**Robot vacuum with laser mapping and UV-C lamp**

**Who needs it**
- A household-appliance brand that sells under its own name and reopens our price every year.
- Its customers have hard floors, low carpets and pets.
- The robot maps rooms by laser, sweeps and sucks up dirt, and shines UV-C on the floor.

**Volume and cost**
- 60,000 a year, at a factory cost of 90 euros or less.
- We mould plastics and assemble by hand. Slides in moulds must earn their cost, and the line takes at most eight kinds of screw.

**Targets**
- Passes and turns between chair legs 400 mm apart; runs under furniture 115 mm high.
- 4 kg or less.
- 14.4 V and 70 W; 50 minutes at full power.
- Suction of 2,500 Pa.
- 0.25 m/s on the flat; crosses door sills of 18 mm.
- Holds 0.4 l or 0.2 kg of dust.
- Sweeps to within 40 mm of a room's corner.
- The top must not scratch in daily use.

**Safety and care**
- Stops at stairs.
- Laser of class 1 to EN 60825-1.
- The UV-C goes out, without software, before a picked-up robot is 20 mm off the floor.
- The owner takes out all brushes without tools.

**Must fit**
- Our charging dock: two sprung contacts touch from below, 82 mm apart and 125.5 mm ahead of the robot's centre. It gives 24 V at 1 A and sends a 38 kHz infrared beam.
- A mop set, which is a separate project. Its tank takes the dust container's place. Its plate clips on two hooks that point rearward, 260 mm apart, in recesses 20 mm above the floor; they catch 55.5 mm behind the robot's centre.

The designer's answer:

**What the brief comes down to**

I plan for 3.35 kg, or 33 N. I estimate 12.7 N on each drive wheel and the rest on a front caster. Carpet drag of a fifth of the weight is 6.6 N. At an 18 mm sill a 65 mm wheel must lift its load over a lever of √(32.5² − 14.5²) = 29 mm, which takes 12.7 × 0.029 = 0.37 N·m.

**1. A round body that turns about its middle**

The body is 350 mm across and its axle lies 3.5 mm behind the centre, so it sweeps a circle of 357 mm when it turns. A square front would clean corners better. At the same width, though, its corners lie 250 mm from the axle's middle and sweep 500 mm, which is too much between the chair legs. Two side brushes reach the corners instead. Each axis is 109 mm from the corner of a room when the body touches both walls, and the tufts reach 78 mm, so 31 mm stay unswept.

**2. The battery goes between caster and lamp**

Full power for 50 minutes takes 58 Wh. Eight 18650 cells give 14.4 × 5.2 = 75 Wh. Laid flat, two by four, they need 74 mm fore and aft, and only 54.6 mm are free between the caster's well and the lamp. Stacked two by two they need 37 mm. There they also keep the caster loaded.

**3. The wheel's gearbox is its suspension arm**

- A bought gearmotor for each wheel would still need an arm. The cost aim favours moulded gears inside the arm, with a brushed 370 motor on its pivot. The motor then only twists through 24°, and its leads barely move.
- Three stages give 40/12 × 54/12 × 42/12 = 52.5. With 4.5 mN·m at 80% that is 0.19 N·m a wheel. Carpet needs 3.3 N × 0.0325 m = 0.11 N·m. The sill draws on the stall torque of 0.9 N·m.
- At 90 rpm the robot runs at 0.31 m/s.
- The arm's outline is symmetrical, so one cover fits both sides.
- A long spring pulls a 31 mm horn with about 9 N, which presses the wheel down with 9 × 31/48.3 = 5.8 N. That is well under the wheel's load, so the arm rests on its upper stop in normal driving. The wheel can drop 19 mm.

**4. A dropped wheel puts the lamp out**

A finger on each horn presses a microswitch. It trips when the wheel has dropped about 16 mm. The contact is normally closed, so a broken lead also reads as lifted. The open circuit cuts the lamp without the controller.

**5. Pick-up that comes apart by hand**

- The mouth is 160 mm wide. The roller carries three bristle rows and three rubber blades, wound 100° along the core. Each row hands over to the next with little gap, so the load stays even.
- A 385 motor and 6.5:1 give 8 × 6.5 × 0.87 = 45 mN·m at 1,200 rpm. A drag of 1.5 N at the tips needs 29 mN·m.
- The guard is held by two moulded hairpin latches. The roller lifts out of a square drive, and the side brushes click on square shafts.

**6. The blower stays in the body**

Put in the bin, the blower would take 66 ml of dirt room. It would also need contacts on a piece that the owner washes and swaps for the mop's tank. So it sits ahead of the roller on rubber grommets. Air runs from the mouth through the bin, up through mesh, sponge and HEPA panel, forward through a flat duct, and out at the left rear. The duct must pass between blower and laser. Just behind the blower's inlet it is only about 6.8 × 50 mm.

**7. The bin slides out rearward**

It is clear polycarbonate, so that its filling shows. The dirt room is about 14,000 mm² by 35 mm, or 0.49 l. A door in its front carries the inlet, and the bin is emptied there with the filters in place. Foam of 5 mm seals both ports, squeezed to about 3.7 mm, so a light push latches it.

**8. Glass on top, a bumper in front**

Painted ABS would be lighter and cheaper, but it scratches. A tempered disc of 310 mm weighs 490 g, which the 4 kg allow. The turret cap, the buttons and the rim stay plastic, which scratches when bare, so they need a clear hard coat, which the model doesn't have yet. The bumper covers the front half and travels 3.5 mm on to two switches. Its pins rest in V seats, so a knock from the side also works a switch. The robot carries 0.16 J at full speed, far more than the bumper's leaf springs absorb, so infrared sensors must slow it before contact.

**9. Stairs**

Three infrared sensors look down. The front one lies 35 mm ahead of the trailing caster's contact, so the robot must brake at 0.306² / (2 × 0.035) = 1.3 m/s², plus its reaction time.

**10. Moulds with few slides**

Shells are 2.5 mm thick with 0.7° of draft. Where cavity and core meet at openings, the walls lean 3°, so the chassis needs no slide. Slides go where a passage, a side opening or winding flutes need them: top shell, bumper, brush chamber, both air ducts, bin and roller core.

**Pieces and processes**

- ABS, injection moulded: shells, housings, ducts, guard.
- Acetal and PA6, injection moulded: gears that mesh in unlike pairs, caster, hubs.
- Polycarbonate, injection moulded: bin, sensor lenses, buttons.
- Rubber: tyres and roller blades pressed, scraper lip extruded.
- Foam seals: die-cut.
- Clear hard coat, still to be added, sprayed on and UV-cured: turret cap, buttons, rims of top shell and bumper.
- Wheel shafts and caster stem: cold-headed steel. Bumper leaves and charging pads: stamped.
- Bought: motors, blower, class 1 laser unit, battery, glass, bearings, switches, HEPA panel.

**Cables**

One main board lies above the battery, with keyed sockets along its edges. Blower, battery and roller have larger plugs. Leads to the wheels hang in a free bow and are tied to the encoder board on the arm.

**Assembly**

1. Build the wheel arms, roller drive, caster, bin and brushes aside.
2. Fit charging pads, floor sensors, lamp and caster to the chassis.
3. Lay in the arms and screw the hoods over them; add switches, springs and side-brush motors.
4. Fit brush chamber, roller drive, exhaust duct, blower and fan duct.
5. Fit the bumper's leaf springs and switches and the front sensors, then the main board; plug in.
6. Slide in the bin, lower the top shell with its laser, and drive eight screws from below.
7. Add bumper, buttons and glass, then battery, roller, guard and side brushes.

**Service**

- By hand: bin, filters, guard, roller, side brushes; the caster's axle is prised out.
- With a screwdriver: the battery, behind two screws.

**Check against the brief**

- Chair legs 400 mm: met, 357 mm swept; soft brush tips reach further.
- Height 115 mm: met, 100 mm.
- 4 kg: met by estimate, 3.35 kg.
- 14.4 V: met by the pack, whose 7 A cover the 4.9 A of 70 W.
- 70 W: not shown. At rated loads blower 46, roller 10, wheels 6, side brushes 4, laser 2 and lamp 1 W make 69 without the electronics, so the total must be measured and the blower slowed to fit.
- 50 minutes: met, 64 by nominal capacity; a pack worn to 78% just gives 50.
- 2,500 Pa: the blower is rated at 3,300; at the mouth, to be tested. Before the blower, the duct is the tightest place, and must be widened if more than 800 Pa are lost.
- 0.25 m/s: met, 0.31.
- 18 mm sill: to be tested. The nose has a ramp and the torque suffices, but the belly clears only 12 mm, the housings at the roller's ends only 4 mm and the side brushes' hubs 3 mm, and they must slide over. Square on, the tyres also need a grip of 29/14.5 = 2, more than plain rubber gives, so their treads must hook on the edge; if they slip, coarser treads or larger wheels are needed.
- Dust, 0.4 l and 0.2 kg: met, 0.49 l.
- Corner, 40 mm: met, 31 mm.
- Scratches: missed until the hard coat is added; then to be tested before release, on the glass and on the hard coat of the turret cap, the buttons and the rim. These are plastic and can scratch without it; the coat adds to the factory cost.
- Stairs: to be tested. No sensor watches the floor behind, so reversing must stay on ground already covered.
- Class 1 laser: the bought unit is specified so; its certificate to EN 60825-1 must be in hand before release.
- UV-C out by 20 mm: missed, though met at about 16 mm when the robot is lifted level. Missed when only the nose is tipped up; then floor sensors and software must act. Missed too when only the tail is: the robot pivots on its caster, so the tail is 16 × 290/120 = 39 mm up by then. The robot must not ship until a sprung caster opens a third switch in the lamp's circuit when it drops, and springy levers let the wheels' fingers trip their switches before 20 × 120/290 = 8 mm of drop without crushing them. Sills may then trip them as well, so the controller must drive on with the lamp out, and stop only if the circuit stays open. Still to be worked out for the caster are its stroke, which must open the switch before 20 × 120/178 = 13 mm of drop though the stem ends only 3 mm below the main board; a spring that yields to the 7.6 N resting on it; and the switch's seat and leads. For the levers it is their shape and stiffness: each finger moves about 6 mm on after 8 mm of drop, and a plunger has only 2.5 mm left once it has tripped. The model has neither the sprung caster with its third switch nor the springy levers.
- Brushes without tools: met, by the guard's latches and the click-on hubs.
- Dock and mop set: met, contacts and hooks are at the given places: 82 mm apart and 125.5 mm ahead; 260 mm apart, 20 mm up and catching 55.5 mm behind. Charging at 16.8 V and 1 A takes 17 W, plus the charger's losses, of the dock's 24 W. Steering by its beam is to be tested.
- Eight kinds of screw: met, six. There are 89 screws, which costs labour.
- 60,000 a year at 90 euros: not costed; parts must be priced and the hand assembly timed. Moulded gears, the shared arm cover and few slides serve it.

**Weak spots still open**

- At stall the last pinion carries 0.9/0.0147 = 61 N, or about 63 MPa at the tooth root. That is near acetal's strength, so the controller must cut a stall short, and the driver must halve its current, which leaves 0.46 N·m for the sill.
- A foot that puts 400 N on one wheel loads its small ball bearing with 400 × 23/14.5 = 634 N, above the roughly 0.4 kN that it bears at rest. A 626, good for about 0.9 kN, must replace it in a wider seat.
- At full speed the 6.4 mm lamp opening passes a point in 21 ms. The UV-C dose is unproven, and must be measured before anyone claims that it disinfects.

design.py (build123d, millimetres) builds the pieces and their assembly, and ends with product, the parts list, where each made piece names the folder of its shop programs. Its other words: bodies: what moves as one, the first standing still; joins: how the copies of a body hold; joints: a tree, each at 0 in the pose drawn; stops: copies that meet at the end of a range; couples: gears, screws, belts and cables; followers: pushed along until they touch; rolls: how it runs on the floor; springs: their two ends; cables: drawn only; order: each copy with the way it comes from, and how far; show: about six seconds of the product at work; along: threaded on before the wire is fixed; bends: pressed aside as the other moves; limbs: a latch, tab or flap that bends as part of its piece; yearly: how many are made in a year; spec: the ratings, loads, sizes and flows of such a product; drives: what moves each axis; tools: tool points with their payload. Part 1 of 4:

FILE: design.py
"""It stands on its wheels: front toward -y, its left side at +x."""

from functools import cache
from math import acos, asin, atan2, cos, degrees, hypot, pi, radians, sin, sqrt, tan

from build123d import *



CUT, KEEP = Mode.SUBTRACT, Mode.INTERSECT
SIDES = (1, -1)  # left, right

# Moulding
WALL, THIN = 2.5, 1.8  # shells; small housings
DRAFT, LEAST_DRAFT, SHUT_OFF = 0.7, 0.55, 3  # degrees; the last on edges at which cavity and core shut on each other
COVE, PAN_COVE, THIN_COVE = 1.2, 1, 0.8  # radii of inside corners: shell; chassis and bin; small housings
PILOT = {2.2: 1.7, 2.6: 2.0, 3: 2.3}  # cored holes for thread-forming screws
PASSAGE = {2: 2.3, 2.2: 2.5, 2.5: 2.8, 2.6: 2.9, 3: 3.3}  # clearance holes
GATE_TAB, SHELL_GATE_X = (8, 2), 19  # chassis and shell are fed through a tab behind the bumper: width, thickness

# Body
NOSE_R, TAIL_R, BUMPER_R = 158, 173, 175
PAN, SEAM, TOP = 12, 36, 80  # underside, joint of chassis and shell, top face
PAN_TOP = PAN + WALL
FLAT_R, RIM_SLOPE = 135, 17  # the pan is flat to this radius, then rises
RAMP_Y, RAMP_R, RAMP_SLOPE = 62, 177, 10  # the ramp under the nose
SKID = [(-147.5, PAN), (-158.5, 21.5)]  # y and z of the slope that lifts the nose on to a 20 mm step
SPLIT_Y, SPLIT_SLOPE = 6.5, 0.3  # where the tail begins, behind the bumper
BAY_X, BAY_Y, BAY_KNEE, BAY_FLARE = 111, 75.5, 107.5, 0.75  # the bin's bay
GLASS_R, GLASS_T, GLASS_ROOM = 155, 3, 1.2  # the thickness, tape included
DECK = TOP - GLASS_T
CEILING = DECK - WALL
WELL_D, WELL_HIGH = 7.4, 50  # depth
WELLS = [(61.5, -128.5), (-61.5, -128.5), (-71, -24), (73, -40), (126, 91), (-126, 91)]
RIM_WELLS = [(151.5, -12), (-151.5, -12)]
LOCATING_WELLS, SHELL_POST_D, SOCKET_PLAY, SHELL_PASSAGE = WELLS[2:4], 6.4, (0.24, 1), 3.6  # play in the middle pair and in the others; ISO 273 coarse
MOP_X, MOP_Y, MOP_Z, MOP_CATCH_X = 116, 49, 20, 129.5  # recesses and catches for the mop plate
VENT_YS, VENT_W, VENT_Z = range(21, 82, 6), 3, (41, 69)  # slots for the exhaust on the left, for sound and cooling on the right
BUTTONS = {"Power": (-118, 26), "Dock": (-87, 20)}  # y, diameter
BUTTON_FLANGE, BUTTON_BRIM = (DECK - 3.5, DECK - 0.3), 2.5  # clear of the glass, so that no tolerance holds a switch down

# Underside
DOOR_X, DOOR_Y = 69.7, (-102.5, -59.5)
DOOR_EAR_X, DOOR_EAR_Y = 32, -110.5
DOOR_SCREWS = [(25.5, -105), (-25.5, -105)]
DOOR_TONGUE_X, TONGUE_W, TONGUE_SLOT = 36, 10, 20
PACK, PACK_Y = (133, 37, 37), -80.7  # eight 18650 cells
PACK_ROOF = 53
PACK_PLUG, PACK_PLUG_L, PACK_PLUG_PITCH = (-DOOR_TONGUE_X, -54.5, 23), 24.8, 3  # it is clipped in behind a tongue's slot, and comes out of the door with the pack
PACK_SOCKET, PACK_CLIP_TOP = (12.4, 6.4), 42
PAD_X, PAD_Y, PAD_W, PAD_L, PAD_T, PAD_TAB, PAD_LIP = 41, -125.5, 22, 16, 0.38, 6, 2.5
PEDESTAL = (28.5, 23)
LAMP_Y, LAMP_SLOT, LAMP_Z, LED_PITCH, LAMP_SCREW_X = -43, (99, 9), 19.5, 21.5, 53.5
LABEL_Y = -2
LAMP_OPENING, LAMP_BEZEL_Z = (93, 6.4), 13.2
BAY_NICKS = (-74, 0, 74)
CLIFFS = [(0, -151.4, 0, 18), (138, -69, 63.5, 17), (-138, -69, -63.5, 17)]  # x, y, bearing, z of the window
LENS_L, LENS_W, LENS_H = 21, 6.5, 7
LENS_BARB_X, LENS_BARB_Z, LENS_BARB_W, LENS_BARB, LENS_SLIT = 6, 4.5, 2.4, 0.4, 0.8
LENS_FLOOR, BAFFLE, OPTO_X = 1.2, (7.9, 4.3), 2.1
BOARD_T, CHIP_BOARD_T = 1.6, 1.2

# Caster
CASTER_Y, FORK_R, CASTER_WELL_R, CASTER_TRAIL = -124.5, 21, 22.3, 8
CASTER_R, CASTER_W, CASTER_AXLE = 13, 22, 3
STEM_D, CASTER_ROOF, CASTER_BOSS, CASTER_BUSH = 5, 36, 55, (5.03, 9, 5)  # the stem runs in two bushes, ISO 2795

# Side brushes
BRUSH_X, BRUSH_Y, BRUSH_REACH, BRUSH_PHASE = 101.5, -95, 78, 178
DOME_R, DOME_Z, BRUSH_HUB_R, BRUSH_HUB_Z = 27, 8.6, 14, (2.8, 8.2)
BRUSH_ROOT, BRUSH_SLEEVE, BRUSH_ARM_W, BRUSH_ARM_T, BRUSH_Z, BRUSH_DROOP = 8.5, 30, 6, 3.4, 5, 3.4
BRUSH_SQUARE = 4.5
BRUSH_HEEL, BRUSH_FLOOR, BRUSH_CAP_Z, BRUSH_BOSS = 5.4, 4.4, 6.7, 8.6
BRUSH_BEAD_Z = 13.2  # where the hub clicks on
GEARMOTOR_Z, GEARMOTOR_TURN, GEARMOTOR_SPAN, GEARMOTOR_EAR = 22, 20, 22, 17.5

# Wheel modules; the arm's own z runs outboard from ARM_X, its x from the pivot to the axle
AXLE_Y, TYRE_R, TYRE_W, TYRE_X, RIM_R, TREADS = 3.5, 32.5, 20, 118, 28.5, 38
RIM_TEETH, RIM_TOOTH = 12, (0.8, 6, 4)  # they lock the tyre: height, length, width
WHEEL_WELL_X, WHEEL_WELL_Y = (107, 129.5), (-35.2, 41)
ARM_WELL_X, ARM_WELL_Y = (127, 144), (-42.5, 25)
WHEEL_STAGES = [(0.5, 12, 40), (0.5, 12, 54), (0.7, 12, 42)]  # module, pinion, wheel: 52.5 to 1
GATE_PAD_R, GATE_PAD_D, GATE_ROOM = 5, 2.2, 0.9  # cluster gears are fed on a pad, off their thrust face; room over the vestige of a gate
SHIFT, BACKLASH = 0.3, 0.16  # in modules; pinions are shifted out, wheels in
GEAR_XS = [sum(m * (a + b) / 2 for m, a, b in WHEEL_STAGES[:k]) for k in (1, 2, 3)]
ARM_L = GEAR_XS[-1]
ARM_SLOPE = degrees(asin((SEAM - TYRE_R) / ARM_L))
PIVOT_Y = AXLE_Y - ARM_L * cos(radians(ARM_SLOPE))
ARM_X, ARM_NOSE_R, ARM_END_R, ARM_WALL = 129, 13, 17.8, 1.6
ARM_FLOOR, ARM_RIM, ARM_INSIDE, ARM_OUTSIDE = 2, 8, 11.6, 13.6
ARM_SCREWS = [(15, 16.9), (15, -16.9), (61.6, 15.8), (61.6, -15.8)]
ARM_SWING = 24  # 19 mm of drop
SLEEVE_L, JOURNAL_D, STUB_D = 21.5, 27.4, 7
HORN_L, HORN_W, HORN_Z = 31, 9, 5
FINGER, FINGER_D, FINGER_Z = (25.5, 2.2), 4, -8.5  # on the horn, above and ahead of the pivot; it presses the lift switch
HOOD_ROOF, HOOD_FRONT, ARCH_R = 55, -62, 35
HOOD_SCREWS = [(100, -22), (149.1, -25), (111, 48.3), (141.5, 32.3)]  # round the wheel's load
HOOD_EAR, HOOD_SPIGOT = (7.4, 3.5), (4.6, 1.5)  # diameter and height; the first two bosses locate the hood
SPRING_X, SPRING_POST_Y, SPRING_POST_D = ARM_X + (HORN_Z + ARM_RIM) / 2, 41, 5.6
LIFT_SWITCH = (123.5, -27.9)
WHEEL_SPRING = dict(wire=0.8, outer=7.5, active_coils=52, free_length=43, fitted_length=SPRING_POST_Y - SPRING_POST_D / 2 - PIVOT_Y - HORN_W / 2)
# Its lengths are from horn to post; its hooks go on into the horn's eye and under the head of the post's screw

# Roller, guard and chamber
ROLLER_Y, ROLLER_Z, CORE_R, FLANGE_R = 36.5, 18.5, 9.6, 11
BLADE_R, BRISTLE_R = 18.9, 19.5  # on a hard floor the blades bend 0.4 and the bristles 1
ROLLER_X, ROLLER_L, ROLLER_TWIST, ROLLER_PHASE = -1.5, 153, -100, 25
FLUTES, FLUTE_R, FLUTE_DEPTH, CORE_BORE, ROWS = 15, 2.4, 0.65, 14.6, 3
ROLLER_SQUARE, ROLLER_PEG, ROLLER_KEY = 5, 10, 2
ROW_ROOT, COLLAR_L = 10.1, 2.8  # a collar on each flange holds the feet of the rows down
GUARD_X, GUARD_Y, MOUTH_X, MOUTH_Y = 90.3, (10, 72), (-81, 79.5), (16, 56.5)
GUARD_MID = -2  # the middle of wires, screws, latches and throat
WIRE_XS = [GUARD_MID - 27, GUARD_MID + 27]
GUARD_SCREWS = [(GUARD_MID + 45 * k, 64.5) for k in (-1.5, -0.5, 0.5, 1.5)]
LATCH_XS, LATCH_W, LATCH_Y = [GUARD_MID - 47, GUARD_MID + 47], 20, 67.5
GUARD_SEAM_X = 87.3
GUARD_TONGUE_X = 35
BULGE_R = 14.3
LIP_T, LIP_SQUEEZE, WIRE_D = 1.2, 0.15, 1
WIRE_Z = PAN_TOP + LIP_T - LIP_SQUEEZE + WIRE_D / 2  # where the clamp presses the wires into the lip
WIRE_PATH = [(12.2, 13.1), (12.2, 18.9), (17.5, 18.9), (24, 6.2), (47, 6.2), (53, WIRE_Z), (61.5, WIRE_Z), (61.5, 20)]
CHAMBER_R, CHAMBER_X, CHAMBER_Z = 21, (-83, 82.2), 19.5
CHAMBER_SCREWS = [(-60, 5), (60, 5), (96, 22), (96, 51)]
THROAT_W, THROAT_Z, THROAT_Y = 58, (23.5, 37), 76.65
BLOCK_X, BLOCK_L, BLOCK_W = 78.5, 7, 14
ROLLER_STAGES = [(0.6, 22, 52), (0.7, 12, 33)]  # 6.5 to 1
DRIVE_X, DRIVE_TILT = -90.9, 60  # inner face of the gearbox
DRIVE_FLOOR, DRIVE_RIM, DRIVE_INSIDE, DRIVE_OUTSIDE, DRIVE_BOSS, DRIVE_BEARING_Z = 2, 8, 12.2, 13.8, 5.4, -4.6
DRIVE_RS = [0, *[sum(m * (a + b) / 2 for m, a, b in ROLLER_STAGES[k:]) for k in (1, 0)]]
DRIVE_AXES = [(-r * cos(radians(DRIVE_TILT)), -r * sin(radians(DRIVE_TILT))) for r in DRIVE_RS]  # roller, cluster, motor
DRIVE_SCREWS = [(12, -21.5), (-28.5, -17), (-4.5, -42)]
DRIVE_FEET, DRIVE_FOOT_Z = [(-95.5, -3), (-95.5, 56)], 31
DRIVE_PEGS, DRIVE_PEG = [(DRIVE_X - DRIVE_RIM, y) for y in (-8.5, 61.5)], (2.5, 3)  # they set the gearbox in line with the roller

# Air path
FAN_X, FAN_Y, FAN_Z, FAN_R, FAN_HUB_R, FAN_INLET = 30, -23.5, (24, 33, 50), 32, 20, 30
FAN_FEET = [(FAN_X + 38 * cos(radians(a)), FAN_Y + 38 * sin(radians(a))) for a in (135, 235, 352)]
GROMMET_H, SLEEVE_D, SLEEVE_FLANGE = 5.5, 3.6, 0.5
DUCT_W, DUCT_Z, DUCT_MOUTH, DUCT_Y = 52, (52, 63.5), (57, 66.5), 74.15
DUCT_END = (DUCT_Z[0] + 1.6, DUCT_MOUTH[1])  # the duct's own opening, round which its gasket seals
DUCT_SCREWS = [(FAN_X - 33, 30), (FAN_X + 33, 30)]
DUCT_POSTS = [(FAN_X - 36, -20), (FAN_X + 36, -20)]  # these screws squeeze the fan's gasket
GASKET_T, GASKET_W, PORT_GASKET_T = 3, 3.5, 5  # those of the bin's ports are thick, so that it latches with a light push
FAN_MOUTH_X, FAN_MOUTH_Y, FAN_MOUTH_Z = FAN_X + FAN_R + 10, (FAN_Y + FAN_R - 15.5, FAN_Y + FAN_R - 1), (FAN_Z[1] + 2, FAN_Z[2] - 1.5)
EXHAUST_X, EXHAUST_Y, EXHAUST_Z, EXHAUST_WALL = (73.65, 85.5, 104.5, 117.5, 147), (-14.5, 15, 53, 72.5, 84.5), (30, CEILING - 0.1), 1.6
EXHAUST_SCREWS, SILENCER_X, SILENCER_T = [(94.5, 0), (141, 70)], 124, 5
SEAL_T, SEAL_SQUEEZE = 4, 1.05  # foam rings in the bin, as wide as they are thick

# Bin
BIN_X, BIN_WIDE_X, BIN_Y, BIN_TOP, BIN_WALL = 106, 113.4, 77.6, 72, 2
CREASE_Y, CREASE_R, CREASE_SLOPE, BIN_GATE_Y = -41, 159, 10, 113
TOWER_Y, TOWER_X, LATCH_POST_Y, BRIDGE_Z = 144, (27, 31), 158, 24
FRAME_Z, MESH_T, SPONGE_T = 49, 0.5, 4
HOLDER_Z = FRAME_Z + BIN_WALL + MESH_T + SPONGE_T
HEPA, HEPA_Y = (170, 44, 7.5), 117  # set back, so that the way to the outlet is wider than the outlet
RELEASE_X, RELEASE_Y, RELEASE_FLOOR, RELEASE_TRAVEL = 22, 148, 54, 4
LID_Z, LID_LIP, LID_TAB_Y = BIN_TOP - BIN_WALL, 1.2, 155
RELEASE_PLAY, RELEASE_TOP, BARB_R, BARB_HIGH, BARB_RAMP, BARB_BACK = 0.15, LID_Z - 0.4, 169.6, 3.9, 20, 5  # the last two are degrees
HATCH_X, HATCH_Z = 70, (14.2, 47.1)  # the opening in the front, by which the bin is emptied
BIN_DOOR_X, BIN_DOOR_Y, BIN_DOOR_Z, HATCH_PIVOT, HATCH_PIN, HATCH_SWING = 61, (80.3, 82.3), (14.7, 45.9), (81.7, 44.8), 3.2, 103
SPIGOT_X, SPIGOT_Z, SPIGOT_L, HATCH_SEAL_W = 57.6, (18.1, 42.9), 6, 2.5
CATCH_X, CATCH_Y, CATCH_Z, CATCH_BARB, CATCH_SWING = (67.7, 69.7), 84, (15.5, 20, 38), 1.4, 5.5  # foot, top of the barb and root
JAMB_X, JAMB_Y, JAMB_T = 71.7, 84.4, 1.6
FLAP_W, FLAP_Z, FLAP_T, FLAP_ROOT, FLAP_SWING = 63, (21.3, 41.3), 0.8, 38.3, 70
FLAP_STUDS, FLAP_STUD = [(GUARD_MID + 24 * k, 39.8) for k in (-1, 0, 1)], (1.8, 1.6)  # they locate the flap, whose top strip is bonded
RELEASE_SPRING = dict(wire=0.7, outer=10.5, active_coils=8, free_length=36, fitted_length=RELEASE_FLOOR - BRIDGE_Z - BIN_WALL)

# Bumper; bearings are degrees from straight ahead toward the left
BUMPER_WALL, BUMPER_Z, BUMPER_IN_R, BUMPER_END_Y, BUMPER_TRAVEL = 2.4, 23, 162, 6.6, 3.5
HEEL, HEEL_Z = 3, 33  # the bevel under each end of the bumper
BUMPER_SCREW_R, BUMPER_SCREWS = 167, [s * a for a in (10.3, 27, 46.5, 66, 84) for s in SIDES]
STRIP_Z, STRIP_RIBS, STRIP_PITCH = 22, 27, 6.85
WINDOW_Z, WINDOW_AT, WINDOW_T = (38, 56), 61, 1.4
GUIDE_AT, GUIDE_R, GUIDE_PIN, GUIDE_FLANK, REST_AT = 75, 165, 4, 40, 71.8  # each pin lies in a V, whose flanks let the bumper give sideways
BOSS_Z, BOSS_D, NOSE_LUG_AT = STRIP_Z + 3.8, 4.4, BUMPER_SCREWS[0]  # the two front bosses are the bumper's stops
NOSE_LUG_R = BUMPER_SCREW_R - BOSS_D / 2 - (SEAM - BOSS_Z) * tan(radians(LEAST_DRAFT)) - BUMPER_TRAVEL * cos(radians(NOSE_LUG_AT))
SWITCH_AT, SWITCH_R, PRESSER_R = 41, 156.8, 166.4
SWITCH_LUG_R = 169.5  # the lug under each switch stops a slanting knock before the plunger bottoms
LEAF_AT, LEAF_SCREW_R, LEAF_TURN, LEAF_BEND = 26.5, 152.3, 7, 6
LEAF_T, LEAF_H, LEAF_L, LEAF_KNEE, LEAF_TAB, LEAF_OUT, LEAF_RADIUS = 0.38, 4.6, 48, 9, 7, 7.4, 1.6
LEAF_HOLE, LEAF_PEG, LEAF_PEG_D, LEAF_WING = 2.7, (-6.5, 1), 2, (-9, -1.5)  # a peg sets the leaf's angle
EYES, EYE_R, EYE_Z, EYE_BOARD = [17, -17, 54.6, -54.6], 151, 38.5, (16, 11)  # infrared sensors; the last follows walls
EYE_X, DOCK_EYE_R, DOCK_EYE_Z, DOCK_EYE_X, DOCK_BOARD = 5, 144, 39.2, 4.5, (18, 14)  # two receivers, parted by a rib, steer along the dock's beam

# Laser turret
TURRET_R, TURRET_TOP, TURRET_WINDOW = 46.5, 100, (83, 92)
LEG_R, HEAD_R, LASER_R = 41.3, 35, 40
LEGS = [(LEG_R * cos(radians(a)), LEG_R * sin(radians(a))) for a in (45, 135, 225, 315)]
LASER_Z, LASER_BELT_Z, LASER_SPAN, LASER_TURN, LASER_PULLEYS = (64.5, 69), 72, 52, 191, (62, 12)
LASER_SCREWS = [(49 * cos(radians(a)), 49 * sin(radians(a))) for a in (70, 150, 250, 340)]

# Main board and speaker
MAIN_Z, MAIN_OUTLINE = 61, [(72, -58), (72, -108), (42, -143), (-42, -143), (-72, -108), (-72, -58)]
MAIN_SCREWS = [(s * x, y) for x, y in ((53.5, -75), (20, -96), (14, -130)) for s in SIDES]
SOCKETS = {  # keyed side-entry sockets: the middle of the mouth, the way it faces, poles
    **{f"{hand} {name}": (side * 72, y, 90 - 90 * side, poles) for hand, side in (("left", 1), ("right", -1))
       for name, y, poles in (("wheel", -67, 6), ("brush", -78.2, 2), ("cliff", -86.4, 3), ("eye", -95.6, 3), ("bumper", -103.9, 2))},
    "left front eye": (30.5, -143, 270, 3), "dock": (9, -143, 270, 4), "front cliff": (-8, -143, 270, 3), "pads": (-19.5, -143, 270, 2), "right front eye": (-30.5, -143, 270, 3),
    "lamp": (59, -58, 90, 2), "laser": (-18, -58, 90, 5), "fan": (-2, -58, 90, 4), "battery": (-36, -58, 90, 3), "roller": (-47, -58, 90, 2), "speaker": (-58.5, -58, 90, 2)}
# JST series, PH if not named: VH bears 10 A, and the two small ones keep the leads of bumper and speaker out of the sockets of the brushes
SOCKET_SERIES = {"fan": "VH", "battery": "VH", "roller": "VH", "left bumper": "ZH", "right bumper": "ZH", "speaker": "GH"}
SOCKET_PITCH = {"VH": 3.96, "PH": 2, "ZH": 1.5, "GH": 1.25}
SPEAKER_AT = (-134, 65, 29)

# Bought parts
MOTOR_370 = dict(d=24.4, length=30.8, boss=6, boss_h=1.2, shaft=2, flat=1.6, flat_z=2.3, out=8, screws=8.5, thread=2)
MOTOR_385 = dict(d=27.7, length=37.8, boss=10, boss_h=2, shaft=2.3, flat=1.8, flat_z=7.4, out=12, screws=8, thread=2.5)
BEARINGS = {"686": (6, 8.2, 13, 5), "684": (4, 5.6, 9, 4), "6800": (10, 12.9, 19, 5)}  # bore, inner ring, outside, width
GEAR_PIN, CLUSTER_PIN, PIN_PRESS, PIN_SLOT = (2, 12), (2.5, 12), 0.02, 0.3  # ISO 2338, pressed in at both ends; one seat is a slot, which grips with its flanks
BUSH = (4.03, 7, 3)  # ISO 2795: bore, outside, length
SWITCH_T, SWITCH_PITCH, SWITCH_FACE, SWITCH_TIP, SWITCH_TRAVEL = 5.4, 8.3, 5.5, 9.2, 3.3  # it trips after 0.8
TERMINALS = {"common": -5.08, "open": 0, "closed": 5.08}
TACT_H, TACT_TRAVEL = 5, 0.25
MAGNET = (MOTOR_370["shaft"] + 0.05, 14, 3)  # of each encoder: bore, with room for the glue; outside; length


# ---- Features that many pieces share ----


def drafted(sketch, z0, z1, angle=DRAFT):
    """The sketch as it is at z0, carried to z1; it narrows on the way."""
    face = sketch.faces()[0]
    block = Solid.extrude(face.moved(Pos(0, 0, z0 - face.center().Z)), (0, 0, z1 - z0))
    walls = [f for f in block.faces() if abs(f.normal_at().Z) < 0.5]
    return block.draft(walls, Plane((0, 0, z0), z_dir=(0, 0, z1 - z0)), angle) if angle else block


def outline(points, radius=0):
    with BuildSketch() as sketch:
        with BuildLine():
            Polyline(*points, close=True)
        make_face()
        if radius:
            fillet(sketch.vertices(), radius)
    return sketch.sketch


def slab(xs, ys, z0, z1, radius=0, angle=DRAFT):
    """A drafted block between two x and two y."""
    return drafted(outline([(xs[0], ys[0]), (xs[1], ys[0]), (xs[1], ys[1]), (xs[0], ys[1])], radius), z0, z1, angle)


def post(spot, d, z0, z1, angle=DRAFT):
    """A drafted round boss or core, d across at z0."""
    plane, high = Plane((*spot, z0), z_dir=(0, 0, z1 - z0)), abs(z1 - z0)
    return Solid.make_cone(d / 2, d / 2 - high * tan(radians(angle)), high, plane) if angle else Solid.make_cylinder(d / 2, high, plane)


def pin(spot, d, z0, z1):
    return post(spot, d, z0, z1, 0)


def pilot(spot, screw, mouth, floor):
    """A deep cored hole for a thread-forming screw; it has its size where the screw ends."""
    return post(spot, PILOT[screw] + 0.1, mouth, floor, LEAST_DRAFT)


def coved(room, end, radius):
    """A room with the edges of its floor (0) or roof (-1) rounded, so that the walls round it meet in a fillet."""
    return room.fillet(radius, room.edges().group_by(Axis.Z)[end])


def level(edges, z):
    """Those that lie flat at that height."""
    return edges.filter_by(lambda e: all(abs((e @ t).Z - z) < 0.001 for t in (0, 0.4, 1)))


def oval(length, width):
    with BuildSketch() as sketch:
        SlotOverall(length, width)
    return sketch.sketch


def turned(points, spot=(0, 0)):
    """A profile of (r, z) revolved about an upright axis."""
    return Solid.revolve(Plane.XZ * outline(points).face(), 360, Axis.Z).moved(Pos(*spot))


def along_x(points, xs):
    """A profile of (y, z) between two x."""
    return Solid.extrude(Plane.YZ.offset(xs[0]) * outline(points).face(), (xs[1] - xs[0], 0, 0))


def barrel(y, z, r, xs):
    return Solid.make_cylinder(r, abs(xs[1] - xs[0]), Plane((min(xs), y, z), z_dir=(1, 0, 0)))


def window(xs, zs, y0, y1, radius=1.5, angle=DRAFT):
    """A drafted core along y, of the given size at y0."""
    return slab(xs, zs, -y0, -y1, radius, angle).rotate(Axis.X, 90)


def about(middle, width):
    return middle - width / 2, middle + width / 2


def grown(span, by):
    return span[0] - by, span[1] + by


def both(spots):
    return [(s * x, y) for s in SIDES for x, y in spots]


def pair(*solids):
    """Features of the left side, and their mirror images."""
    return [*solids, *[s.mirror(Plane.YZ) for s in solids]]


def rim(bearing, r, z=0):
    """A place on the rim: its -y points outward."""
    return Rot(0, 0, bearing) * Pos(0, -r, z)


def rim_spot(bearing, r):
    return r * sin(radians(bearing)), -r * cos(radians(bearing))


def teeth(module, count, shift):
    """An involute gear of 20 degrees, with a tooth on +x if it is a pinion and a gap on -x if it is a wheel."""
    pitch, angle = module * count / 2, radians(20)
    base, tip, root = pitch * cos(angle), pitch + module * (1 + shift), pitch - module * (1.25 - shift)
    involute = lambda r: tan(acos(min(base / r, 1))) - acos(min(base / r, 1))
    half = lambda r: (pi / 2 + 2 * shift * tan(angle) - BACKLASH / 2) / count + involute(pitch) - involute(r)
    low = base if base > root + 0.05 else root
    radii = [low, (low + tip) / 2, tip]
    at = lambda r, a: Vector(r * cos(a), r * sin(a))
    edges = []
    for k in range(count):
        a = 2 * pi * k / count + (0 if shift > 0 else pi + pi / count)
        edges += [Edge.make_three_point_arc(*[at(r, a + s * half(r)) for r in radii]) for s in SIDES]
        edges.append(Edge.make_line(at(tip, a - half(tip)), at(tip, a + half(tip))))
        b = a + 2 * pi / count
        gap = [at(low, a + half(low)), at(root, a + half(low)), at(root, b - half(low)), at(low, b - half(low))]
        edges += [Edge.make_line(p, q) for p, q in zip(gap, gap[1:]) if (p - q).length > 0.01]
    return Face(Wire(edges))


def pinion(stage, z0, z1):
    return drafted(teeth(stage[0], stage[1], SHIFT), z0, z1, 0)


def gear_wheel(stage, z0, z1):
    return drafted(teeth(stage[0], stage[2], -SHIFT), z0, z1, 0)


O = (0, 0)


# ---- Chassis ----


def plan(inset=0, bay=None):
    """The body seen from above; bay: the half width of the bin's bay, if it is cut out."""
    with BuildSketch() as sketch:
        Circle(TAIL_R - inset)
        start = SPLIT_Y + inset
        add(outline([(200, start + SPLIT_SLOPE * (200 - NOSE_R)), (100, start + SPLIT_SLOPE * (100 - NOSE_R)), (-100, start + SPLIT_SLOPE * (100 - NOSE_R)),
                     (-200, start + SPLIT_SLOPE * (200 - NOSE_R)), (-200, -200), (200, -200)]), mode=CUT)
        Circle(NOSE_R - inset)
        if bay:
            add(bay_plan(bay, inset), mode=CUT)
    return sketch.sketch


def bay_plan(half, grow=0):
    knee = BAY_KNEE + (half - BAY_X) * BAY_FLARE - grow / 2
    side = [(half + grow, BAY_Y - grow), (half + grow, knee), (half + grow + 40, knee + 40 * BAY_FLARE), (half + grow + 40, 200)]
    return outline(side + [(-x, y) for x, y in side[::-1]])


def caster_nose(inset):
    """The level land round the caster and the front cliff sensor."""
    r = CASTER_WELL_R + 2.4 - inset
    with BuildSketch() as sketch:
        with Locations((0, CASTER_Y)):
            Circle(r)
        add(outline([(r * 0.96, CASTER_Y - r * 0.28), (14 - inset, -165), (inset - 14, -165), (-r * 0.96, CASTER_Y - r * 0.28)]))
    return sketch.sketch


def skid(lift):
    """What lies under the slope of the nose."""
    (y0, z0), (y1, z1) = SKID
    return along_x([(2 * y0 - y1, 2 * z0 - z1 + lift), (2 * y1 - y0, 2 * z1 - z0 + lift), (2 * y1 - y0, 2 * z0 - z1)], (-60, 60))


@cache
def belly(lift):
    """All that lies above the underside, raised by lift."""
    z, far = PAN + lift, 260
    with BuildPart() as room:
        add(turned([(0, z), (FLAT_R, z), (190, z + (190 - FLAT_R) * tan(radians(RIM_SLOPE))), (190, TOP), (0, TOP)]))
        add(turned([(RAMP_R, z), (far, z + (far - RAMP_R) * tan(radians(RAMP_SLOPE))), (far, 0), (RAMP_R, 0)], (0, RAMP_Y)), mode=CUT)
        step = outline([(MOP_X - lift, MOP_Y - lift), (200, MOP_Y - lift), (200, 140), (BAY_X - 8, 140), (BAY_X - 8, BAY_Y + 1), (BAY_X + WALL + 0.5 - lift, BAY_Y + 1),
                        (BAY_X + WALL + 0.5 - lift, 71), (MOP_X - lift, 68)])
        add(pair(drafted(step, 5, MOP_Z + lift)), mode=CUT)  # recesses for the mop plate
        with BuildSketch(Plane.XZ) as dome:
            with BuildLine():
                low, r = DOME_Z + lift, DOME_R - lift * 0.7
                Polyline((r, 14.5 + lift * 0.7), (r + 0.4, 30), (0, 30), (0, low), (BRUSH_HUB_R + 0.6, low))
                TangentArc((BRUSH_HUB_R + 0.6, low), (r, 14.5 + lift * 0.7), tangent=(1, 0))
            make_face()
        add(pair(Solid.revolve(dome.sketch.face(), 360, Axis.Z).moved(Pos(BRUSH_X, BRUSH_Y))))
        add(pair(slab(about(PAD_X, PEDESTAL[0] - 1.6 * lift), about(PAD_Y, PEDESTAL[1] - 1.6 * lift), 25, z - 0.2, 2.5 - lift * 0.6)))
        if not lift:
            add(drafted(caster_nose(0), 25, z - 0.1))
            add(skid(0), mode=CUT)
    return room.part


def door_plan(grow):
    with BuildSketch() as sketch:
        side = [(DOOR_X + grow, DOOR_Y[1] + grow), (DOOR_X + grow, DOOR_Y[0] - grow), (DOOR_EAR_X + grow, DOOR_Y[0] - grow), (DOOR_EAR_X + grow, DOOR_EAR_Y - grow)]
        add(outline(side + [(-x, y) for x, y in side[::-1]], 1.5))
        with Locations((0, CASTER_Y)):
            Circle(CASTER_WELL_R + 1.7 - grow, mode=CUT)
    return sketch.sketch


def wheel_well_plan(grow, front=None):
    (x0, x1), (x2, x3) = WHEEL_WELL_X, ARM_WELL_X
    nose = [(x0 - grow, front), (x3 + grow, front)] if front else [(x0, WHEEL_WELL_Y[0]), (x2, WHEEL_WELL_Y[0]), (x2, ARM_WELL_Y[0]), (x3, ARM_WELL_Y[0])]
    return outline(nose + [(x3 + grow, ARM_WELL_Y[1] + grow), (x1 + grow, ARM_WELL_Y[1] + grow), (x1 + grow, WHEEL_WELL_Y[1] + grow), (x0 - grow, WHEEL_WELL_Y[1] + grow)], 1 + grow / 2)


def wheel_well():
    """Its front has no wall above the pan, and leans back."""
    (x0, _), (x2, x3), y0, y2, lean = WHEEL_WELL_X, ARM_WELL_X, WHEEL_WELL_Y[0], ARM_WELL_Y[0], 0.7
    front = outline([(x0 - 0.5, y0 + lean), (x2 + lean, y0 + lean), (x2 + lean, y2 + lean), (x3 + 0.5, y2 + lean), (x3 + 0.5, BAY_Y), (x0 - 0.5, BAY_Y)], 2)
    return drafted(wheel_well_plan(0, HOOD_FRONT), SEAM + 0.5, 5, -DRAFT) & drafted(front, SEAM + 0.5, 5, -SHUT_OFF)


def cliff_ovals(grow, z0, z1):
    """An oval at each cliff sensor, between two heights above its window."""
    return [drafted(oval(LENS_L + 2 * grow, LENS_W + 2 * grow), z + z0, z + z1).moved(Location((x, y, 0), a)) for x, y, a, z in CLIFFS]


def lens_pockets():
    return cliff_ovals(0.25, -8, LENS_H + CHIP_BOARD_T + 0.1)


def lens_catches():
    """Cored from above; the barbs of each lens lie on their floors."""
    zs = LENS_BARB_Z - 0.05, 24
    catch = slab(about(LENS_BARB_X, LENS_BARB_W + 0.6), about(0, 2 * LENS_W), *zs, 0, -SHUT_OFF) & slab((0, LENS_L), about(0, LENS_W + 1.3), *zs, 0, -LEAST_DRAFT)
    return [c.moved(Location((x, y, z), a)) for x, y, a, z in CLIFFS for c in pair(catch)]


def tongue_slot():
    """In the back of the battery's bay, for a tongue of the door and the pack's plug."""
    back = PACK_Y + PACK[1] / 2 + 0.95
    return slab(about(DOOR_TONGUE_X, TONGUE_SLOT), (back - 3, back + 6.5), PAN_TOP, PACK_ROOF + 5, 0, -SHUT_OFF)


def bay_notches():
    """In the front wall of the bin's bay, for the guard's latches and the throat."""
    return [slab(about(x, LATCH_W + 3), (70, 78), PAN_TOP, SEAM + 1, 0, -SHUT_OFF) for x in LATCH_XS] + [slab(grown(BAY_NOTCH, 1), (70, 78), CHAMBER_Z, SEAM + 1, 0, -SHUT_OFF)]


def plug_clip():
    """Two springy ribs whose barbs hold the pack's connector."""
    x, y = PACK_SOCKET[0] / 2 + 0.13, PACK_SOCKET[1] / 2 + 0.13
    jaw = outline([(x + 1.2, -y - 1), (x + 0.1, -y - 1), (x - 0.5, -y - 0.4), (x - 0.5, -y), (x, -y), (x, y), (x - 0.8, y), (x - 0.8, y + 1.1), (x + 1.2, y + 1.1)])
    return [s.moved(Pos(*PACK_PLUG[:2])) for s in pair(drafted(jaw, PACK_CLIP_TOP, PAN_TOP - 0.5, -LEAST_DRAFT), slab((x - 0.8, x + 1.2), (y + 0.5, y + 2.6), LAMP_Z - 1, PAN_TOP - 0.5, 0, -DRAFT))]


def saddles():
    """The two bearings of a suspension arm, split between chassis and hood."""
    return [barrel(PIVOT_Y, SEAM, JOURNAL_D / 2 + 0.12, (101, 110)), barrel(PIVOT_Y, SEAM, STUB_D / 2 + 0.12, (142, 147))]


def bush_seats():
    """A bush is pressed into each end of the caster's boss."""
    r, deep = CASTER_BUSH[1] / 2, CASTER_BUSH[2]
    end = lambda z, way, bore: [(0, z), (r + 0.03, z), (r - 0.025, z + way * (deep - 2.9)), (r - 0.025, z + way * deep), (bore / 2, z + way * deep)]
    return turned(end(CASTER_ROOF, 1, STEM_D + 1) + end(CASTER_BOSS, -1, STEM_D + 1.2)[::-1], (0, CASTER_Y))


def shell_socket(well):
    """The middle pair locates the shell; the far ones leave room for the scatter of shrinkage."""
    r = (SHELL_POST_D + SOCKET_PLAY[well not in LOCATING_WELLS]) / 2
    return turned([(0, WELL_HIGH), (r, WELL_HIGH), (r + 0.04, WELL_HIGH + 1.5), (4.2, WELL_HIGH + WALL), (0, WELL_HIGH + WALL)], well)


def gearmotor_place(side):
    return Location((side * BRUSH_X, BRUSH_Y, GEARMOTOR_Z), side * GEARMOTOR_TURN)


def leaf_place(side):
    return rim(side * LEAF_AT, LEAF_SCREW_R, SEAM) * Rot(0, 0, -side * LEAF_TURN)


def switch_pegs(seat):
    return [pin((k * SWITCH_PITCH / 2, 0), 2.04, -1, 2.9).moved(seat) for k in SIDES]


def guide_lug():
    """The leaves draw the bumper's pin into its V; a knock from the side rides it up a flank."""
    (x, y), flank = rim_spot(GUIDE_AT, GUIDE_R), radians(GUIDE_FLANK)
    apex = y - (GUIDE_PIN / 2 + 0.02) / cos(flank)
    inner, outer = (x - 5.2, apex + 5.2 * tan(flank)), (x + 4.1, apex + 4.1 * tan(flank))
    lug = slab((-14, 6), (-BUMPER_R, -156.5), SEAM, SEAM - WALL).rotate(Axis.Z, GUIDE_AT) & post(O, 2 * 169.2, SEAM, SEAM - WALL)
    return lug - drafted(outline([inner, (x, apex), outer, (BUMPER_R, outer[1]), (BUMPER_R, y + 20), (inner[0], y + 20)]), SEAM - 3, SEAM + 1, 0)


def card_holder(width, r, z, foot):
    """A block, and the slot in which a sensor's board stands."""
    return [s.moved(rim(0, r)) for s in (slab(about(0, width + 3), about(0, 3.6), z + 3, foot, 0, -LEAST_DRAFT), slab(about(0, width + 0.3), about(0, CHIP_BOARD_T + 0.2), z, z + 4, 0, 0))]


GEARMOTOR_SCREWS = [tuple((gearmotor_place(s) * Pos(k * GEARMOTOR_EAR, GEARMOTOR_SPAN / 2)).position)[:2] for s in SIDES for k in SIDES]
LEAF_SCREWS = [rim_spot(s * LEAF_AT, LEAF_SCREW_R) for s in SIDES]
LAMP_SCREWS = both([(LAMP_SCREW_X, LAMP_Y)])
FAN_SEAT = FAN_Z[1] + 1 - GROMMET_H / 2
BAY_NOTCH = about(GUARD_MID, THROAT_W + 12)


@cache
def chassis_skin():
    with BuildPart() as skin:
        add(drafted(plan(0, BAY_X), SEAM, 5))
        add(pair(drafted(oval(LENS_L + 4.4, LENS_W + 4.4), SEAM, 5).moved(Location((*CLIFFS[1][:2], 0), CLIFFS[1][2]))))
    return skin.part


def chassis_room():
    """The rim meets the pan in a fillet."""
    room = (drafted(plan(WALL, BAY_X), SEAM + 1, 5) & belly(WALL)).solid()
    return room.fillet(PAN_COVE, room.edges().filter_by(lambda e: e.length > 100 and PAN_TOP + 1 < e.center().Z < SEAM))

def make_chassis():
    mid = drafted(plan(WALL / 2, BAY_X), TOP - 5, 5, 0) & belly(WALL / 2)
    pack_x, pack_y = about(0, PACK[0] + 2.6), about(PACK_Y, PACK[1] + 1.9)
    located, eye, dock_eye = both(HOOD_SCREWS[:2]), card_holder(EYE_BOARD[0], EYE_R, EYE_Z, 5), card_holder(DOCK_BOARD[0], DOCK_EYE_R, DOCK_EYE_Z, CASTER_ROOF + 1)
    screwed = [*[(both([s]), 3, SEAM, floor) for s, floor in zip(HOOD_SCREWS, (14.5, 19.5, 15, 17.5))], (GEARMOTOR_SCREWS, 2.6, GEARMOTOR_Z, 14), (CHAMBER_SCREWS, 2.6, CHAMBER_Z, 13.3), (DRIVE_FEET, 2.6, DRIVE_FOOT_Z, 14), (EXHAUST_SCREWS, 2.6, EXHAUST_Z[0], 21.5),
               (FAN_FEET, 2.6, FAN_SEAT, 14), (LEAF_SCREWS, 2.6, SEAM, 20), (LAMP_SCREWS, 2.2, LAMP_Z, 13.5), (DUCT_POSTS, 2.6, DUCT_Z[0], 30)]  # spots, screw, top, floor of the hole
    with BuildPart() as inside:  # towers, walls and bosses
        add([post(w, WELL_D + 4.4, 5, WELL_HIGH + WALL) for w in WELLS] + [post(w, WELL_D + 4.4, 5, SEAM) for w in RIM_WELLS])
        add(pair(slab((ARM_WELL_X[1] + 1, RIM_WELLS[0][0]), about(RIM_WELLS[0][1], 6), SEAM, 5, 0, -DRAFT), slab((ARM_WELL_X[1] + 1, NOSE_R), (-54, -49.6), SEAM, 5, 0, -DRAFT),
                 slab((-2, 2), (-5, -1), SEAM, 5, 0, -DRAFT).moved(rim(LEAF_AT, LEAF_SCREW_R)), slab((-1, 12.4), (pack_y[0] - 5, pack_y[0]), CASTER_ROOF + 2.2, 5, 0, -DRAFT)))  # webs that close narrow gaps
        add(slab(grown(pack_x, 2.2), grown(pack_y, 2.2), 5, PACK_ROOF + 2.2, 4))
        add(drafted(door_plan(2), 5, PAN_TOP + 2))  # the door's ledge
        add([post((0, CASTER_Y), 2 * CASTER_WELL_R + 4.4, 5, CASTER_ROOF + 2.2), *[post(s, 7, 5, 24) for s in DOOR_SCREWS]])
        add(post((0, CASTER_Y), CASTER_BUSH[1] + 4, CASTER_BOSS, CASTER_ROOF, -DRAFT))
        add(pair(drafted(wheel_well_plan(THIN, HOOD_FRONT), SEAM, 5, 0.01 - DRAFT)))
        add(pair(slab((103.6, 106), (HOOD_FRONT + 0.5, PIVOT_Y + 17), SEAM, 5, 0, -DRAFT)))
        add(pair(drafted(wheel_well_plan(0, HOOD_FRONT + THIN), SEAM + 1, 4), slab((132, 160), (-70, -53), SEAM + 1, 4)), mode=CUT)
        add(cliff_ovals(2.1, -6, LENS_H + CHIP_BOARD_T + 2))
        add(drafted(oval(LAMP_SLOT[0] + 3.6, LAMP_SLOT[1] + 3.6), 5, LAMP_Z).moved(Pos(0, LAMP_Y)))
        add([post(s, 2 * d + 0.4, top, 5, -DRAFT) for spots, d, top, _ in screwed for s in spots])
        add([post(s, HOOD_EAR[0], SEAM, 5, -DRAFT) for s in located] + [post(s, HOOD_SPIGOT[0], SEAM, SEAM + HOOD_SPIGOT[1]) for s in located])
        add(pair(slab((HOOD_SCREWS[1][0], NOSE_R), about(HOOD_SCREWS[1][1], 4.4), SEAM, 5, 0, -DRAFT)))
        add([post(s, DRIVE_PEG[0] + 3.1, DRIVE_FOOT_Z, 5, -DRAFT) for s in DRIVE_PEGS] + [ear(s, peg, 5, DRIVE_FOOT_Z, 4) for s, peg in zip(DRIVE_FEET, DRIVE_PEGS)])
        add(pair(drafted(oval(hypot(*LEAF_PEG) + 2.6, 2.6), 0, 5 - SEAM, -LEAST_DRAFT).moved(leaf_place(1) * Location((LEAF_PEG[0] / 2, LEAF_PEG[1] / 2, 0), degrees(atan2(*LEAF_PEG[::-1]))))))
        add([post(s, 5.6, MAIN_Z, PACK_ROOF + 1 if s[1] > DOOR_Y[0] else CASTER_ROOF + 1, -DRAFT) for s in MAIN_SCREWS])
        add([dock_eye[0], *[eye[0].rotate(Axis.Z, a) for a in EYES]])
        add(post(SPEAKER_AT[:2], 28, SPEAKER_AT[2], 5, -DRAFT) - post(SPEAKER_AT[:2], 24.8, SPEAKER_AT[2], 4) - slab((-2, 2), (-16, 0), -4, 1, 0, -DRAFT).moved(Pos(*SPEAKER_AT)))
        add([slab(about(x, 1.4), (-59, 8), PAN_TOP + 5, 5, 0, -DRAFT) for x in (-85, 85)] + [slab((-106, 106), about(-14, 1.4), PAN_TOP + 4, 5, 0, -DRAFT)])  # ribs
        add(mid, mode=KEEP)
    with BuildPart() as chassis:
        add(chassis_skin())
        add(belly(0), mode=KEEP)
        add(chassis_room(), mode=CUT)
        add(inside.part)

        # lugs that stop, carry and guide the bumper, pegs for its switches and leaves, and a tab for the gate
        add(pair(slab(about(0, 20), (-NOSE_LUG_R, -156), SEAM, SEAM - 2, 0, 0).rotate(Axis.Z, NOSE_LUG_AT)))
        add(slab(about(0, GATE_TAB[0]), (-NOSE_LUG_R, -156), SEAM, SEAM - GATE_TAB[1], 0, 0))
        add(pair(guide_lug(), slab(about(0, 18), (-BUMPER_R, -156.5), SEAM, SEAM - WALL).rotate(Axis.Z, SWITCH_AT) & post(O, 2 * SWITCH_LUG_R, SEAM, SEAM - WALL)))
        add(pair(*switch_pegs(rim(SWITCH_AT, SWITCH_R, SEAM)), pin(LEAF_PEG, LEAF_PEG_D, -1, 1.2).moved(leaf_place(1))))

        catch = outline([(MOP_CATCH_X - 1.2, MOP_Y - 1), (MOP_CATCH_X + 1.2, MOP_Y - 1), (MOP_CATCH_X + 1.2, 59), (MOP_CATCH_X + 0.4, 60.5), (MOP_CATCH_X - 3, 57), (MOP_CATCH_X - 3, 55.5), (MOP_CATCH_X - 1.2, 55.5)])
        add(pair(drafted(catch.moved(Pos(0.6, 0)), MOP_Z + 1, MOP_Z - 4)))

        # pockets and openings from below
        tops = [(w, WELL_HIGH) for w in WELLS] + [(w, SEAM) for w in RIM_WELLS]
        add([post(w, WELL_D + 0.2, 5, top - WALL) for w, top in tops] + [pin(w, SHELL_PASSAGE, top - 4, top + 1) for w, top in tops], mode=CUT)
        add([coved(slab(pack_x, pack_y, PAN, PACK_ROOF, 2), -1, PAN_COVE), drafted(door_plan(0.3), 5, PAN_TOP, 0)], mode=CUT)
        add(pair(tongue_slot()), mode=CUT)
        add(plug_clip())
        add([pin(s, 8.4, PAN, PAN_TOP + 1.3) for s in DOOR_SCREWS] + [pilot(s, 2.6, PAN_TOP, 25) for s in DOOR_SCREWS], mode=CUT)
        add([coved(post((0, CASTER_Y), 2 * CASTER_WELL_R + 0.2, 5, CASTER_ROOF), -1, PAN_COVE), bush_seats()], mode=CUT)
        add([*lens_pockets(), *cliff_ovals(-0.9, 24, 0)], mode=CUT)
        add(lens_catches(), mode=CUT)
        add(pair(wheel_well()), mode=CUT)
        add(pair(*saddles()), mode=CUT)
        add([pin(s, 9.6, 5, 14) for s in both([(BRUSH_X, BRUSH_Y)])], mode=CUT)
        add([slab(about(s * PAD_X + k * (PAD_W / 2 - 0.2), 1), about(PAD_Y, PAD_TAB + 0.4), 5, 15, 0, 0) for s in SIDES for k in SIDES], mode=CUT)
        add(slab(about(0, LAMP_SLOT[0]), (LAMP_Y - LAMP_SLOT[1] / 2, LABEL_Y), 5, PAN + 0.6, LAMP_SLOT[1] / 2 + 0.2, 0), mode=CUT)  # recess for the rating label
        add([drafted(oval(*LAMP_SLOT), PAN, LAMP_BEZEL_Z, 0).moved(Pos(0, LAMP_Y)), slab(about(0, LAMP_OPENING[0]), about(LAMP_Y, LAMP_OPENING[1]), LAMP_BEZEL_Z, LAMP_Z + 1, 0.5)], mode=CUT)
        add([slab(about(0, 2 * GUARD_X + 0.6), grown(GUARD_Y, 0.3), 5, PAN_TOP + 0.5, 2.3, 0),
             slab((DRIVE_X - DRIVE_OUTSIDE - 0.15, -80), about(ROLLER_Y, 28.2), 5, PAN_TOP + 0.5, 0.5, 0)], mode=CUT)
        add(bay_notches(), mode=CUT)
        add([slab(about(x, LATCH_W + 2), (GUARD_Y[1], GUARD_Y[1] + 2), 5, PAN + 1.2, 0, 0) for x in LATCH_XS] + [slab(about(x, 0.8), about(BAY_Y, 2), 5, PAN + 1, 0, 0) for x in BAY_NICKS], mode=CUT)  # for a finger nail; nicks in the bay's rim

        # cored holes and grooves from above
        add(pair(drafted(oval(9, 3.2), PAN_TOP, SEAM, -DRAFT).moved(Location((14.6, -149.5, 0), 74)) - skid(WALL)), mode=CUT)
        add([pilot(s, d, top + HOOD_SPIGOT[1] * (s in located), floor) for spots, d, top, floor in screwed for s in spots], mode=CUT)
        add([post(s, DRIVE_PEG[0] + 0.15, DRIVE_FOOT_Z, 16, LEAST_DRAFT) for s in DRIVE_PEGS], mode=CUT)
        add([shell_socket(w) for w in WELLS], mode=CUT)
        add([pilot(s, 2.6, MAIN_Z, PACK_ROOF + 1 if s[1] > DOOR_Y[0] else CASTER_ROOF + 4) for s in MAIN_SCREWS], mode=CUT)
        add([dock_eye[1], *[eye[1].rotate(Axis.Z, a) for a in EYES]], mode=CUT)
    return chassis.part


def make_battery_door():
    with BuildPart() as door:
        add(drafted(door_plan(0), PAN_TOP, PAN, 0))
        add([pin(s, 8, PAN_TOP - 1, PAN_TOP + 1.3) for s in DOOR_SCREWS])
        add(pair(slab(about(DOOR_TONGUE_X, TONGUE_W), (DOOR_Y[1] - 2, DOOR_Y[1] + 2.5), PAN_TOP, PAN_TOP + 1.6, 0, 0)))
        add([slab((-64, 64), about(PACK_Y + k * PACK[1] / 4, 1.4), PAN_TOP - 1, PAN_TOP + 1, 0, 0) for k in SIDES])  # the battery lies on these ribs
        add([pin(s, 5.6, PAN, PAN + 2.2) for s in DOOR_SCREWS] + [pin(s, PASSAGE[2.6], PAN, 20) for s in DOOR_SCREWS], mode=CUT)
    return door.part


PAD_TAB_H = WALL - 2 * PAD_T + pi / 2 * 1.5 * PAD_T + PAD_LIP  # before it is folded


def charging_pad(folded):
    """Its two tabs go up through the pan, and are then folded over it."""
    r, x = PAD_T, PAD_W / 2 - 2 * PAD_T
    with BuildPart() as pad:
        add(slab((-x, x), about(0, PAD_L), -PAD_T, 0, 1, 0))
        with BuildSketch(Plane.XZ.offset(-PAD_TAB / 2)):
            with BuildLine():
                inner, outer = CenterArc((x, r), r, -90, 90), CenterArc((x, r), r + PAD_T, -90, 90)
                Line(inner @ 0, outer @ 0)
                ends, on = (inner @ 1, outer @ 1), Vector(0, PAD_TAB_H)
                if folded:
                    folds = CenterArc((x, WALL - r), r, 0, 90), CenterArc((x, WALL - r), r + PAD_T, 0, 90)
                    for end, fold in zip(ends, folds):
                        Line(end, fold @ 0)
                    ends, on = [fold @ 1 for fold in folds], Vector(-PAD_LIP, 0)
                Polyline(ends[0], ends[0] + on, ends[1] + on, ends[1])
            make_face()
            mirror(about=Plane.YZ)
        extrude(amount=PAD_TAB)
    return pad.part


def make_charging_pad():
    return charging_pad(folded=True)


def lens_slits(across):
    """One on each side of each barb, so that the barb stands on a springy tab."""
    slit = slab(about(0, LENS_SLIT), about(0, across), LENS_FLOOR, LENS_H + 1, 0, -SHUT_OFF)
    slit = slit.fillet(0.3, level(slit.edges(), LENS_FLOOR).filter_by(Axis.Y))
    return pair(*[slit.moved(Pos(x, 0)) for x in about(LENS_BARB_X, LENS_BARB_W + LENS_SLIT)])


def make_cliff_lens():
    y, tip, z = LENS_W / 2, LENS_W / 2 + LENS_BARB, LENS_BARB_Z
    with BuildPart() as lens:
        add([drafted(oval(LENS_L, LENS_W), z, end) for end in (0, LENS_H)])
        chamfer(lens.edges().group_by(Axis.Z)[0], 0.5)
        barbs = [(tip, z), (tip, z + 0.4), (y - 0.1, z + 2), (0.1 - y, z + 2), (-tip, z + 0.4), (-tip, z)]
        add(pair(along_x(barbs, about(LENS_BARB_X, LENS_BARB_W))))
        add(drafted(oval(LENS_L - 2.2, BAFFLE[1] + 0.1), LENS_H, LENS_FLOOR, LEAST_DRAFT), mode=CUT)
        add(lens_slits(2 * LENS_W), mode=CUT)
        add(pair(slab((BAFFLE[0] / 2 + 0.1, BAFFLE[0] / 2 + 1.3), about(0, 1.6), LENS_FLOOR - 0.2, LENS_FLOOR + 2, 0, 0)))  # they locate the baffle
    return lens.part


def make_cliff_baffle():
    """Two black tubes, from the board to the window, so that only light from the floor reaches the receiver."""
    with BuildPart() as baffle:
        add(slab(about(0, BAFFLE[0]), about(0, BAFFLE[1]), LENS_H, LENS_FLOOR, 0.3, LEAST_DRAFT))
        add(pair(slab(about(OPTO_X, 1.8), about(0, 2.45), LENS_H, LENS_FLOOR, 0.2, LEAST_DRAFT)), mode=CUT)
    return baffle.part


# ---- Top shell ----

SHELL_BAY_X = BIN_WIDE_X + 0.7
DUCT_X = about(FAN_X, DUCT_W)
SHELL_NOTCHES = [*[(a + s * degrees(EYE_X / (NOSE_R - 1)), 5.1, EYE_Z + 8.5) for a in EYES for s in SIDES], *[(s * 2.1, 7.8, DOCK_EYE_Z + 12) for s in SIDES],  # bearing, width at the top, top
                 *[(s * SWITCH_AT, 14.6, SEAM + SWITCH_T + 0.2) for s in SIDES], *[(s * LEAF_AT, 11, SEAM + 1.2) for s in SIDES]]


def shell_notches():
    """In the nose, for sensors, switches and leaves."""
    return [slab(about(0, w), about(0, 6.4), top, SEAM - 1, 0, -SHUT_OFF).moved(rim(a, NOSE_R - 1)) for a, w, top in SHELL_NOTCHES]


@cache
def shell_skin():
    with BuildPart() as skin:
        add(drafted(plan(), SEAM, TOP))
        fillet(skin.edges().group_by(Axis.Z)[-1].filter_by(GeomType.CIRCLE).filter_by(lambda e: e.radius > NOSE_R + 5), 4)
    return skin.part


@cache
def shell_room():
    return drafted(plan(WALL - 0.01), SEAM - 1, CEILING)


def make_top_shell():
    bay, bay_wall = drafted(bay_plan(SHELL_BAY_X), SEAM - 1, TOP), drafted(bay_plan(SHELL_BAY_X, 2), DECK + 1, SEAM - 1)
    groove = turned([(GLASS_R + 3.6, CEILING - 1), (TAIL_R - WALL - 0.6, CEILING - 1), (TAIL_R - WALL - 0.7, TOP - 4), (TAIL_R - 4.8, TOP - WALL), (GLASS_R + 3.6, TOP - WALL)])
    with BuildPart() as inside:
        add(bay_wall - bay)
        add([post(w, SHELL_POST_D, WELL_HIGH, DECK + 1, -DRAFT) for w in WELLS] + [post(w, SHELL_POST_D, SEAM, CEILING + 1, -DRAFT) for w in RIM_WELLS])
        add(pair(slab((RIM_WELLS[0][0] + 1, NOSE_R), about(RIM_WELLS[0][1], 3.6), SEAM, CEILING + 1, 0, -LEAST_DRAFT)))
        add([post(s, 5.6, LASER_Z[1], CEILING + 1, -DRAFT) for s in LASER_SCREWS])
        add([slab(about(x, 1.5), (BAY_Y - 1, TAIL_R), BIN_TOP + 0.3, DECK + 1, 0, -LEAST_DRAFT) for x in (-70, 70)])  # rails over the bin
        add(pair(slab(about(LIFT_SWITCH[0], 8), about(LIFT_SWITCH[1] - 2.5, 1.4), HOOD_ROOF + 2.15 + SWITCH_T, CEILING + 1, 0, -LEAST_DRAFT)))  # these keep the lift switches on their pegs
        add(pair(*[slab(about(5.5, 1.2), (EYE_R - NOSE_R, 1.5), EYE_Z + EYE_BOARD[1] + 0.1, CEILING + 1, 0, -LEAST_DRAFT).moved(rim(a, EYE_R)) for a in EYES if a > 0]))  # and these the sensors in their slots
        add([slab(about(0, 1.4), (-NOSE_R, y), z, CEILING + 1, 0, -LEAST_DRAFT) for y, z in ((-DOCK_EYE_R - 5.3, DOCK_EYE_Z + 2), (0.4 - DOCK_EYE_R, DOCK_EYE_Z + DOCK_BOARD[1] + 0.1))])  # parts the dock's receivers, and keeps their board down
        add(pair(*[slab(xs, about(AXLE_Y, 1.6), z + 0.1, CEILING + 1, 0, -LEAST_DRAFT) for xs, z in ((grown(WHEEL_WELL_X, -0.3), TYRE_R + ARCH_R + THIN), ((140.5, 145.3), HOOD_ROOF + 2))]))  # a foot on the robot bears straight on the hoods
        add([slab((58, NOSE_R), about(0, 1.4), CEILING - 3, CEILING + 1, 0, 0).rotate(Axis.Z, a) for a in (170, 222, 318)])  # ribs
        add(drafted(plan(WALL / 2), SEAM, TOP), mode=KEEP)
    with BuildPart() as shell:
        add(shell_skin())
        add([shell_room() - bay_wall, shell_room() & bay], mode=CUT)
        fillet(level(shell.edges(), CEILING).filter_by(lambda e: e.geom_type == GeomType.LINE or e.radius < NOSE_R), COVE)
        add(coved(groove, -1, COVE) & slab((-200, 200), (SPLIT_Y + 7, 200), SEAM, TOP, 0, 0), mode=CUT)  # under the tail's rim
        add([inside.part, slab(about(SHELL_GATE_X, GATE_TAB[0]), (-NOSE_R, -155.5), SEAM, SEAM + GATE_TAB[1], 0, 0)])
        add(pin(O, 2 * (GLASS_R + GLASS_ROOM), DECK, TOP + 1), mode=CUT)
        add(turned([(BUMPER_IN_R - 0.8, TOP + 1), (BUMPER_IN_R - 0.8, TOP - 0.5), (BUMPER_IN_R + 0.2, TOP - 0.5), (BUMPER_IN_R + 0.2, TOP + 1)]), mode=CUT)  # carries the bumper's line on round the tail
        add(post(O, 2 * TURRET_R, DECK - 1, TURRET_WINDOW[0]) - post(O, 2 * TURRET_R - 4, TURRET_WINDOW[0], DECK - 2))
        fillet(level(shell.edges(), DECK), GLASS_ROOM - 0.2)
        add([pin(s, 5.7, DECK, TOP) for s in LEGS], mode=CUT)  # flats for the legs of the cap
        add([pin(O, 2 * HEAD_R + 4, SEAM, TOP), *[pin(s, PASSAGE[2.6], CEILING - 1, TOP) for s in LEGS], *[pin((0, y), d + 2 * BUTTON_BRIM + 0.4, CEILING - 1, TOP) for y, d in BUTTONS.values()]], mode=CUT)
        add([pilot(w, 3, WELL_HIGH, CEILING - 1) for w in WELLS] + [pilot(w, 3, SEAM, SEAM + 14) for w in RIM_WELLS], mode=CUT)
        add([post(w, 4, DECK + 1, SEAM + 12) for w in RIM_WELLS] + [pin(s, PILOT[2.6], SEAM, DECK - 1.1) for s in LASER_SCREWS], mode=CUT)

        # the bay's mouth, and notches for throat, duct, sensors, switches and leaves
        add(drafted(bay_plan(SHELL_BAY_X), SEAM - 1, BIN_TOP + 0.3), mode=CUT)
        add([slab(grown(BAY_NOTCH, 0.3), (72, 78), SEAM - 1, THROAT_Z[1] + 4.4), slab(grown(DUCT_X, 5), (72, 78), SEAM - 1, DUCT_MOUTH[1] + 4.2)], mode=CUT)
        add(shell_notches(), mode=CUT)
        add(pair(*[slab(about(y, VENT_W), VENT_Z, TAIL_R + 2, 135, 1, LEAST_DRAFT).moved(Plane.YZ.location) for y in VENT_YS]), mode=CUT)
    return shell.part
